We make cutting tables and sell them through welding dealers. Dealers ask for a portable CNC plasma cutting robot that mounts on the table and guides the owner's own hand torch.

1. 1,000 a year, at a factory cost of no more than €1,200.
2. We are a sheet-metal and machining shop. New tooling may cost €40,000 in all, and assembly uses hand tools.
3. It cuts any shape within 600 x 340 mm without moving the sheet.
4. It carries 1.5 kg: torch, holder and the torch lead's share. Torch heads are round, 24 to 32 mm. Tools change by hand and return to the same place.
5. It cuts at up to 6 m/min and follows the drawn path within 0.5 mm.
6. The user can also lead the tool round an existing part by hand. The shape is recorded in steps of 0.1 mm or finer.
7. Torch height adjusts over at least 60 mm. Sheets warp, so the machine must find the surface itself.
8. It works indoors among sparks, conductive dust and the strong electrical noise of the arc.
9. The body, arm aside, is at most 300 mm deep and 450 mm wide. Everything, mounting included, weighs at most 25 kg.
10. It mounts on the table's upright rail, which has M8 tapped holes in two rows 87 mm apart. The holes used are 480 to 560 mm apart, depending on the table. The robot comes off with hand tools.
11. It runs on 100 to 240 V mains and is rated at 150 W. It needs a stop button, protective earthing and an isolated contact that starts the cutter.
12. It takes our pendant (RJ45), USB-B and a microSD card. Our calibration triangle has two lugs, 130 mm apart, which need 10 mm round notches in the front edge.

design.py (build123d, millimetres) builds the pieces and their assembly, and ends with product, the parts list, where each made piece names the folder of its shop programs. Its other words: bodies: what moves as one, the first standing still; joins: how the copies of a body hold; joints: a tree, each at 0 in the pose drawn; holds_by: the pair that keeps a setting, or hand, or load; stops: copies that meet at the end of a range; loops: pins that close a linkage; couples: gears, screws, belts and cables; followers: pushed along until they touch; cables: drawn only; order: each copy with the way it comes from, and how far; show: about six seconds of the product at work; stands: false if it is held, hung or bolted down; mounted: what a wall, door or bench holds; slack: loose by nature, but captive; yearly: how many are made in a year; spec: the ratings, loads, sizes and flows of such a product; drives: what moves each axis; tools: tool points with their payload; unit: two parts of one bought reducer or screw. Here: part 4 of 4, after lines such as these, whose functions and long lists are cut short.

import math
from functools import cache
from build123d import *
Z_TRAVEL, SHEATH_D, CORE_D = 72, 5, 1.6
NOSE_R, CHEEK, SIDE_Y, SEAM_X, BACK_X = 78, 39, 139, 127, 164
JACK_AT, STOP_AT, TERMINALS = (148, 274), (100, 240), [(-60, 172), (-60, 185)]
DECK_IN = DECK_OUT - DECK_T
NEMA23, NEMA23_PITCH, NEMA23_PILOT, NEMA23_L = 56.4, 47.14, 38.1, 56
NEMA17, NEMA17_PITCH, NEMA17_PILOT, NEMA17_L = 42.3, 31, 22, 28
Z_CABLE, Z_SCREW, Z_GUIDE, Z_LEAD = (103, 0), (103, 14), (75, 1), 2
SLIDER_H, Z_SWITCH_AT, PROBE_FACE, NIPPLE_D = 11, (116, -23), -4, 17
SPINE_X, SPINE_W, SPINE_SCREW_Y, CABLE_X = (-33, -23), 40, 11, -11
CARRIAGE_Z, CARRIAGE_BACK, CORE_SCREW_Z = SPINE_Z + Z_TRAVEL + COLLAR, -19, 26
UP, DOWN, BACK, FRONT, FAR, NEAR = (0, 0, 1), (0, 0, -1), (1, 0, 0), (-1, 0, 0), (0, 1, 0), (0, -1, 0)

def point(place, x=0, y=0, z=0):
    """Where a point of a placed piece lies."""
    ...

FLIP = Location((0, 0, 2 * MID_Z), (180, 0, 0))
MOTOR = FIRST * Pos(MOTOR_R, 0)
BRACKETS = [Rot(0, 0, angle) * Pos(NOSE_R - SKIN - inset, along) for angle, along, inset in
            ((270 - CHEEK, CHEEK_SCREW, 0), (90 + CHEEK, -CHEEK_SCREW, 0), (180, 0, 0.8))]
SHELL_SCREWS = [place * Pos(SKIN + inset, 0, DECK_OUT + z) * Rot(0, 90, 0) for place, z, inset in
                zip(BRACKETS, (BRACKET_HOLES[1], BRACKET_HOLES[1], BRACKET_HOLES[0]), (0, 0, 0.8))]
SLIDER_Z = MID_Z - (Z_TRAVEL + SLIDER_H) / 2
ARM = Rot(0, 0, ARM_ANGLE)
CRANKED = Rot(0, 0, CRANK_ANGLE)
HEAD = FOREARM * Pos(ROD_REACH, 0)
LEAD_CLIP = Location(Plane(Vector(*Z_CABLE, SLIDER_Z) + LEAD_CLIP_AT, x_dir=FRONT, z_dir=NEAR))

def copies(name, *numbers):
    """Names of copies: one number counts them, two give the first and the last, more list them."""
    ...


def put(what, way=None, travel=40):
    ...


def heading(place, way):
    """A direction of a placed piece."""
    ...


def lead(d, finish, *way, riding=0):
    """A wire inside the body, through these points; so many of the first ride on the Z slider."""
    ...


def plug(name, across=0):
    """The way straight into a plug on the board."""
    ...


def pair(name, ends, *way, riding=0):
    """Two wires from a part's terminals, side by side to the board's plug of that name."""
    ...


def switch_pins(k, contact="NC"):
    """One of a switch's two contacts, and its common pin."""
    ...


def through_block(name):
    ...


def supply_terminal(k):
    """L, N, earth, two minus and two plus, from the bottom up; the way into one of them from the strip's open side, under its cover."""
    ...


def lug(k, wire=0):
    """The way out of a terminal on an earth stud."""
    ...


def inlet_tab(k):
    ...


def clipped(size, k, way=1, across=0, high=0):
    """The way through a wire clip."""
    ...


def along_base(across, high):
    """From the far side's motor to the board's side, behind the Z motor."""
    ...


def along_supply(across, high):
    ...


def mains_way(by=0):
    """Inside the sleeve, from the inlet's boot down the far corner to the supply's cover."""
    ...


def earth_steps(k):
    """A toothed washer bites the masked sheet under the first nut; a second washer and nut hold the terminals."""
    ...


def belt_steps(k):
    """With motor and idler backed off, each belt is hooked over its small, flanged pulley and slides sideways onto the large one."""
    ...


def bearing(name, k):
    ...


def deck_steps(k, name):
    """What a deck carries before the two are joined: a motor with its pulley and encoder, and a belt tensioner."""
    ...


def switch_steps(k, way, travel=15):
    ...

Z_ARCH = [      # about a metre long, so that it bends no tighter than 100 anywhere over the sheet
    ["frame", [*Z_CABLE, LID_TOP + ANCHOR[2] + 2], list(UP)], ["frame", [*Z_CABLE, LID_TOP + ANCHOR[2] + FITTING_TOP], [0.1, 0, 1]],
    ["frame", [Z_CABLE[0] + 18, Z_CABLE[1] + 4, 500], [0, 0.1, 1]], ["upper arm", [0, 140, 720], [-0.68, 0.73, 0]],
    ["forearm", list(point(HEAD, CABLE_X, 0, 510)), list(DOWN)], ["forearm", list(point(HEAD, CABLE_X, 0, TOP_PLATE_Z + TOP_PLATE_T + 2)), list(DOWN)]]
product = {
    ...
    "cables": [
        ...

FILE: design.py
        {"d": CORE_D, "finish": "zinc steel", "through": [      # its core, 1 x 19; with the rear panel off, a new one is fed up through the slider
            ["core end", [*Z_CABLE, SLIDER_Z - 5.5], list(UP)], ["z slider", [*Z_CABLE, SLIDER_Z + SLIDER_H], list(UP)], *Z_ARCH,
            ["carriage", list(point(HEAD, CABLE_X, 0, CARRIAGE_Z + CORE_SCREW_Z - 5)), list(DOWN)]]},
        lead(7, "white plastic", *mains_way()),      # glass-fibre sleeving, 4 kV, round live and neutral
        lead(2.4, "brown plastic", inlet_tab(0), (117.5, 63, 259.5), *mains_way(-1.25), (154.5, 133, 162), (150.5, 128.5, 153.5), *supply_terminal(0)),
        lead(2.4, "blue plastic", inlet_tab(1), (118.5, 63, 264.5), *mains_way(1.25), (157, 132.5, 168), (152, 128.5, 162.5), *supply_terminal(1)),
        lead(2.4, "green plastic", inlet_tab(2), (118, 69, 273), (118, 77, 273), (125, 85, 273.5), (140, 80, 274), (152, 77.5, 274), *lug(0)[::-1]),
        lead(2.4, "green plastic", *lug(1, 0), (157, 123, 241), (149, 123, 237), (147, 130, 233), *clipped("large", 4, -1, 3.8), (151, 135, 205), (150, 134.5, 184), (149, 129, 173),
             *supply_terminal(2)),
        lead(2.4, "green plastic", *lug(1, 1), (150, 107, 252), (141, 116, 249), (134, 128, 240), (133, 132, 205), (131.5, 130, 162), (129.5, 122, 140), (129, 102, 130),
             (128, 82, 130), (121, 80, 133), *lug(3, 0)[::-1]),
        lead(2.4, "green plastic", *lug(2), (130, 132, 272), (130.5, 125, 252), (130.5, 120, 205), (130.5, 119, 158), (126, 119, 143), (119, 117, 133), *lug(3, 1)[::-1]),
        lead(2.4, "green plastic", *lug(4), (32, 112, 137), (48, 103, 133), *lug(3, 2)[::-1]),
        lead(1.8, "green plastic", *supply_terminal(3)[::-1], (146, 126.5, 176), *[(x - 2.2, y, z) for x, y, z in supply_terminal(2)]),
        lead(2.4, "black plastic", *supply_terminal(4)[::-1], (143, 128, 194), (138, 127.5, 210), (136.5, 126.5, 226), (135, 117, 232), (134.5, 90, 232), *along_supply(2.6, -2.6),
             (135, -38, 228), (130, -41, 205), (131, -43, 186), *[(x, y, z - 2) for x, y, z in plug("supply")]),
        lead(2.4, "red plastic", *supply_terminal(5)[::-1], (144, 127.5, 204), (141, 127, 214), (139.5, 126, 228), (137, 116, 233.5), (135, 91, 234.6), *along_supply(0, -3.6),
             (137, -38, 227), (132.5, -39.5, 206), (133, -42, 189), *[(x, y, z + 2) for x, y, z in plug("supply")]),

        lead(4, "red plastic", (138, *STOP_AT), (131, 95, 240), (132, 82, 239), *along_supply(0, 1.5), (139, -38, 233), (134, -46, 220), (132, -46, 203), *plug("stop")),
        lead(4.5, "black plastic", point(MOTOR, 0, -NEMA23 / 2 - 5, DECK_IN - NEMA23_L + 5), (126, 78, 191), (129.3, 74, 176), (129.5, 72, 164), (129.3, 69, 148), (125, 62, 136), *along_base(-1, -2),
             (128, -55, 138), (130.5, -55, 165), (128, -62, 192), (128.5, -76, 200), (129, -84, 184), (131, -68, 158), *plug("shoulder motor")),
        lead(4.5, "black plastic", point(FLIP * MOTOR, 0, -NEMA23 / 2 - 5, DECK_IN - NEMA23_L + 5), (126, -80, 222), (129, -92, 238), (130, -114, 233), (133, -121, 205),
             (132, -123, 165), *plug("elbow motor")),
        lead(4, "black plastic", (Z_SCREW[0], Z_SCREW[1] - NEMA17 / 2 - 5, 133), (105, -22, 133), (115, -31, 133.5), *clipped("large", 1, -1, 3, 0.8), (123, -62, 134),
             (129, -88, 140), (130.3, -96, 168), (130, -103, 194), (131, -113, 180), (131.5, -104, 154), *plug("z motor")),
        lead(3.5, "grey plastic", point(MOTOR, 0, -20.5, DECK_IN - NEMA23_L - 4.5), (112, 84, 181), (111, 75, 160), (115, 65, 141), *along_base(-1.2, 2.2), (120, -54, 142), (125, -69, 147),
             (133.5, -80, 160), (134.5, -110, 186), (134.5, -112, 216), (132.5, -92, 236), (131, -80, 252), *plug("shoulder encoder")),
        lead(3.5, "grey plastic", point(FLIP * MOTOR, 0, -20.5, DECK_IN - NEMA23_L - 4.5), (111, -84, 231), (108, -72, 250), (97, -73, 267), (79, -84, 271), (79, -104, 272), (106, -110, 271),
             (126, -102, 262), *plug("elbow encoder")),
        *pair("shoulder switch", switch_pins(0), *through_block("shoulder"), (127, 58, 282.6), (127, 28, 282.6), *clipped("small", 3, 1, 0.9), *clipped("small", 4, 1, 0.9),
              (106, -60, 280), (98, -90, 279), (110, -116, 277), (126, -106, 270), (130, -88, 255)),
        *pair("elbow switch", switch_pins(1), *through_block("elbow"), (39, 111, 281.5), *[p for k in range(3) for p in clipped("small", k)], (121, 78, 282.6), (123, 28, 282.6),
              *clipped("small", 3, 1, -0.9), *clipped("small", 4, 1, -0.9), (102, -59, 280), (94, -91, 279), (108, -121, 277), (127, -113, 268), (130, -99, 253)),
        *pair("z switch", switch_pins(2), (119.5, -25, 148), (120.5, -31, 139.5), *clipped("large", 1, -1, 1.8, 3.9), (124, -62, 141), (129, -100, 134), (129, -127, 150),
              (129.5, -128, 195), (131, -122, 232), (132, -109, 245)),
        *pair("probe switch", switch_pins(3, "NO"), (98, -10.5, 175), point(LEAD_CLIP, -9.5, 0, 3.2), point(LEAD_CLIP, -4.5, 0, 3.4), (84, -18, 171),      # tied to the slider
              (80, -31, 186), (81, -34, 222), (87, -34, 240), *clipped("small", 5), (111, -40, 243), (111, -54, 246), (104, -66, 259), (82, -80, 261), (80, -110, 262), (108, -119, 264),
              (124, -124, 264), (132, -121, 254), riding=5),
        *pair("fan", [(152.8, -32, 255), (152.8, -32, 257)], (141, -37, 250), (131, -52, 247), (131, -65, 255)),
        lead(2.6, "black plastic", (JACK_AT[0], -SIDE_Y + 16, JACK_AT[1]), (143, -115, 274), (136, -113, 267), *plug("jack")),
        *[lead(1.8, "white plastic", (BACK_X - 6, y, z), (158.5, y + 8 - 3 * k, z + 5), (159, -49 - 4 * k, 205), (159, -50 - 4 * k, 261), (154, -51 - 4 * k, 270),
               (141, -52 - 4 * k, 271), (134, -53.5 - 3 * k, 265), *plug("torch", 2.5 * k - 1.25)) for k, (y, z) in enumerate(TERMINALS)],      # silicone, 3 kV, sleeved over the terminals' pins
    ],
    "order": [
        {"group": "upper deck", "steps": [*deck_steps(1, "Upper deck"), *[step for k, place in enumerate(BRACKETS, 1) for step in (
            {"group": f"bracket {k}", "steps": [put(f"Shell bracket-{k}"), put(f"Clinch nut-{6 + k}", heading(place, FRONT), 10)]}, put(f"@bracket {k}", UP))],
            put(copies("Bracket screw", 6), UP), put("Small wire clip-6", DOWN)]},
        {"group": "housing", "steps": [put("Shoulder housing-1"), put(bearing("Main", 1), UP)]},
        {"group": "z lift", "steps": [put(["Z motor-1", "Z lead screw-1"])]},
        {"group": "slider", "steps": [put("Z slider-1"), put("Z nut-1", UP), put(copies("Z nut screw", 2), UP), *switch_steps(4, NEAR),
                                      put("Lead clip-1", NEAR), put("Lead clip screw-1", NEAR)]},
        {"group": "sleeve", "steps": [put("Crank sleeve-1"), put(bearing("Sleeve", 2), DOWN), put("Sleeve spacer-1", UP, 50), put("Sleeve wave spring-1", UP),
                                      put(bearing("Sleeve", 1), UP), put("Sleeve key-1", heading(CRANKED, BACK), 10), put("Elbow pulley-1", UP, 50),
                                      put("Sleeve set screw-1", heading(CRANKED, BACK), 15)]},
        {"group": "main shaft", "steps": [put("Main shaft-1"), put("Shaft dowel-1", UP), put("@sleeve", DOWN, 190), put("Shaft spacer-1", DOWN, 140)]},
        {"group": "drive unit", "steps": [
            *deck_steps(2, "Lower deck"), put(bearing("Counter", 3), DOWN), put(bearing("Counter", 4), DOWN),
            put("Z guide rod-1", UP), put("Guide lock washer-1", DOWN), put("Guide screw-1", DOWN), put("@z lift", DOWN, 110), put(copies("Z motor screw", 4), UP),
            *switch_steps(3, BACK), put("Core nipple-1", UP),      # it lies in the deck's pocket; the slider goes over the core and shuts it in
            put("@slider", UP, 120), put("@housing", UP), put(copies("Housing screw", 5, 8), DOWN),
            put(copies("Deck post", 6), UP), put(copies("Standoff", 7, 12), DOWN), put(copies("Countershaft", 2), UP), put("@upper deck", UP, 100),
            put(copies("Housing screw", 4), UP), put(copies("Standoff", 6), UP), put(bearing("Counter", 1), UP), put(bearing("Counter", 2), UP),
            put("@main shaft", UP, 190), put("Bearing spacer-1", DOWN, 125), put("Main wave spring-1", DOWN, 50), put(bearing("Main", 2), DOWN, 50),
            put("Shaft spacer-2", DOWN), put("Shaft key-1", heading(ARM, BACK), 5),
            put("Shoulder pulley-1", DOWN), put("Shaft tab washer-1", DOWN), put("Shaft nut-1", DOWN), put(copies("Pulley spacer", 2), UP), put(copies("Pulley spacer", 3, 4), DOWN),
            put(copies("Counter key", 4), BACK, 5), *belt_steps(1), *belt_steps(2), put(copies("Counter set screw", 4), BACK, 12)]},
        {"group": "shell", "steps": [put("Shell-1"), put(copies("Clinch nut", 2), FAR, 10), put(copies("Clinch nut", 3, 4), NEAR, 10), *earth_steps(5)]},
        {"group": "board", "steps": [put("Controller board-1"), put(["RJ45 socket-1", "USB socket-1", "Card socket-1"], FRONT)]},
        {"group": "rear panel", "steps": [
            put("Rear panel-1"), put(copies("Clinch nut", 5, 6), UP, 10), put(copies("Board standoff", 6), BACK, 15),
            *earth_steps(1), *earth_steps(2), put(copies("Torch terminal", 2), BACK), put(copies("Terminal nut", 2), FRONT),
            put("Stop button-1", BACK), put("Stop button nut-1", FRONT), put("Mains inlet-1", BACK), put(copies("Inlet screw", 2), BACK), put(copies("Inlet nut", 2), FRONT),
            put("Inlet boot-1", FRONT, 60), put("Fan-1", FRONT), put("Filter pad-1", BACK), put("Filter frame-1", BACK), put(copies("Fan screw", 4), BACK),
            put(copies("Fan nut", 4), FRONT), put("Jack-1", FAR, 10), put("Jack nut-1", NEAR),
            {"put": ["@board"], "path": [[0, 3, 0], [-40, 0, 0]]}, put(copies("Board screw", 6), FRONT), put("Power supply-1", FRONT),
            put(copies("Supply lock washer", 2), BACK), put(copies("Supply screw", 2), BACK), put(copies("Large wire clip", 3, 5), FRONT), put("Port bezel-1", NEAR)]},
        {"group": "lid", "steps": [put("Lid-1"), *earth_steps(3), put(copies("Small wire clip", 5), DOWN),
                                   put(["Shoulder switch block-1", "Elbow switch block-1", "Cable anchor-1"], UP), put(copies("Block screw", 4), DOWN),
                                   put(["Long wire sleeve-1", "Short wire sleeve-1"], DOWN), put(copies("Anchor lock washer", 2), DOWN),
                                   put(copies("Anchor screw", 2), DOWN), put("Cable fitting-1", UP), *switch_steps(1, UP, 30), *switch_steps(2, UP)]},
        {"group": "carriage", "steps": [put("Z carriage-1"), put(copies("Rod bush", 2), DOWN), put(copies("Rod bush", 3, 4), UP),
                                        put("Tool stop pin-1", heading(HEAD, BACK)), put("Core pad-1", heading(HEAD, FAR)), put("Core screw-1", heading(HEAD, FAR))]},
        {"group": "forearm", "steps": [
            put("Forearm-1"), put("Head spine-1", heading(HEAD, BACK)), put(copies("Spine screw", 2), heading(HEAD, BACK)), put("Head top plate-1", UP),
            put(copies("Head screw", 2), UP), put("Cable fitting-2", UP), put("@carriage", heading(HEAD, BACK)), put("Head foot-1", DOWN), put(copies("Head screw", 3, 4), DOWN),
            put(copies("Z rod", 2), UP, 170), put(copies("Rod lock washer", 2), heading(HEAD, BACK)), put(copies("Rod screw", 2), heading(HEAD, BACK))]},
        {"group": "upper arm", "steps": [put("Upper arm beam-1"), put(bearing("Elbow", 1), UP, 50), put("Elbow spacer-1", UP), put("Elbow inner spacer-1", UP),
                                         put(bearing("Elbow", 2), UP), put("Elbow shaft-1", DOWN, 50), put("Elbow tab washer-1", UP), put("Elbow nut-1", UP),
                                         put(copies("Elbow stop screw", 2), DOWN), put(copies("Elbow stop nut", 2), UP, 50),
                                         put("Striker-1", DOWN), put(copies("Striker screw", 2), DOWN)]},
        {"group": "link", "steps": [put("Link-1"), put(bearing("Link", 1), DOWN), put(bearing("Link", 2), DOWN)]},
        {"group": "robot", "steps": [
            put("Base plate-1"), *earth_steps(4), put(copies("Large wire clip", 2), UP), put("@drive unit", UP), put(copies("Column screw", 6), DOWN), put("@lid", UP), put(copies("Lid screw", 6), UP),
            put("Crank-1", UP), put("Crank screw-1", heading(CRANKED, NEAR)), put("@upper arm", UP), put(copies("Beam screw", 5), UP, 55),
            put("@forearm", DOWN, 20), put("Elbow lock washer-1", DOWN), put("Elbow screw-1", DOWN),
            put(copies("Pivot spacer", 2), UP), put("@link", UP), put(copies("Pivot pin", 2), UP),
            put("Arm cover-1", UP, 55), put(copies("Joint cap", 2), UP),
            put("@shell", FRONT, 240),      # the covers go on last and come off first, with lid and arm in place
            *[put(f"Shell screw-{k}", heading(place, UP)) for k, place in enumerate(SHELL_SCREWS, 1)], put("@rear panel", BACK, 100),
            put(copies("Shell screw", 4, 5), NEAR), put(copies("Shell screw", 6, 7), FAR), put(copies("Panel screw", 2), DOWN)]},
        put("Cross plate-1"), put(copies("Table bolt", 4), FRONT), put(["Rack arm left-1", "Rack arm right-1"], UP, 6),
        put("Rack keeper-1", NEAR), put("Rack keeper-2", FAR), put(copies("Keeper screw", 2), NEAR), put(copies("Keeper screw", 3, 4), FAR),
        put(copies("Keeper nut", 2), FAR), put(copies("Keeper nut", 3, 4), NEAR), put(copies("Riser", 2), UP), put(copies("Riser screw", 4), DOWN, 20),
        put(copies("Riser nut", 4), UP), put("@robot", UP, 150), put(copies("Base screw", 4), UP), put(copies("Base nut", 4), DOWN),
        {"group": "torch holder", "steps": [put("Torch clamp-1"), put("Holder dowel-1", FRONT), put("Tool carrier-1", FRONT), put(copies("Holder screw", 2), FRONT),
                                            put("Thumb screw-1", BACK), put("Torch jaw-1", BACK), put(copies("Torch screw", 2), BACK, 50)]},
        put("@torch holder", FAR, 60),
    ],
    "show": [
        {"move": {"shoulder": 55, "elbow": -20}, "seconds": 1.2}, {"move": {"z": -65}, "seconds": 0.7},
        {"move": {"shoulder": 82, "elbow": -62}, "seconds": 0.8}, {"move": {"shoulder": 118, "elbow": -62}, "seconds": 0.8},
        {"move": {"shoulder": 100, "elbow": -10}, "seconds": 0.8}, {"move": {"shoulder": 55, "elbow": -20}, "seconds": 0.8},
        {"move": {"z": 0}, "seconds": 0.6}, {"move": {"shoulder": 0, "elbow": 0}, "seconds": 1.2},
    ],
    "stands": False,
    "mounted": ["Cross plate-1", *copies("Table bolt", 4)],
    "spec": {
        "grams": 21500,
        "volts": 240, "watts": 150,
        "loads": [{"on": "Z carriage-1", "newtons": 15, "way": list(DOWN)}],
    },
}
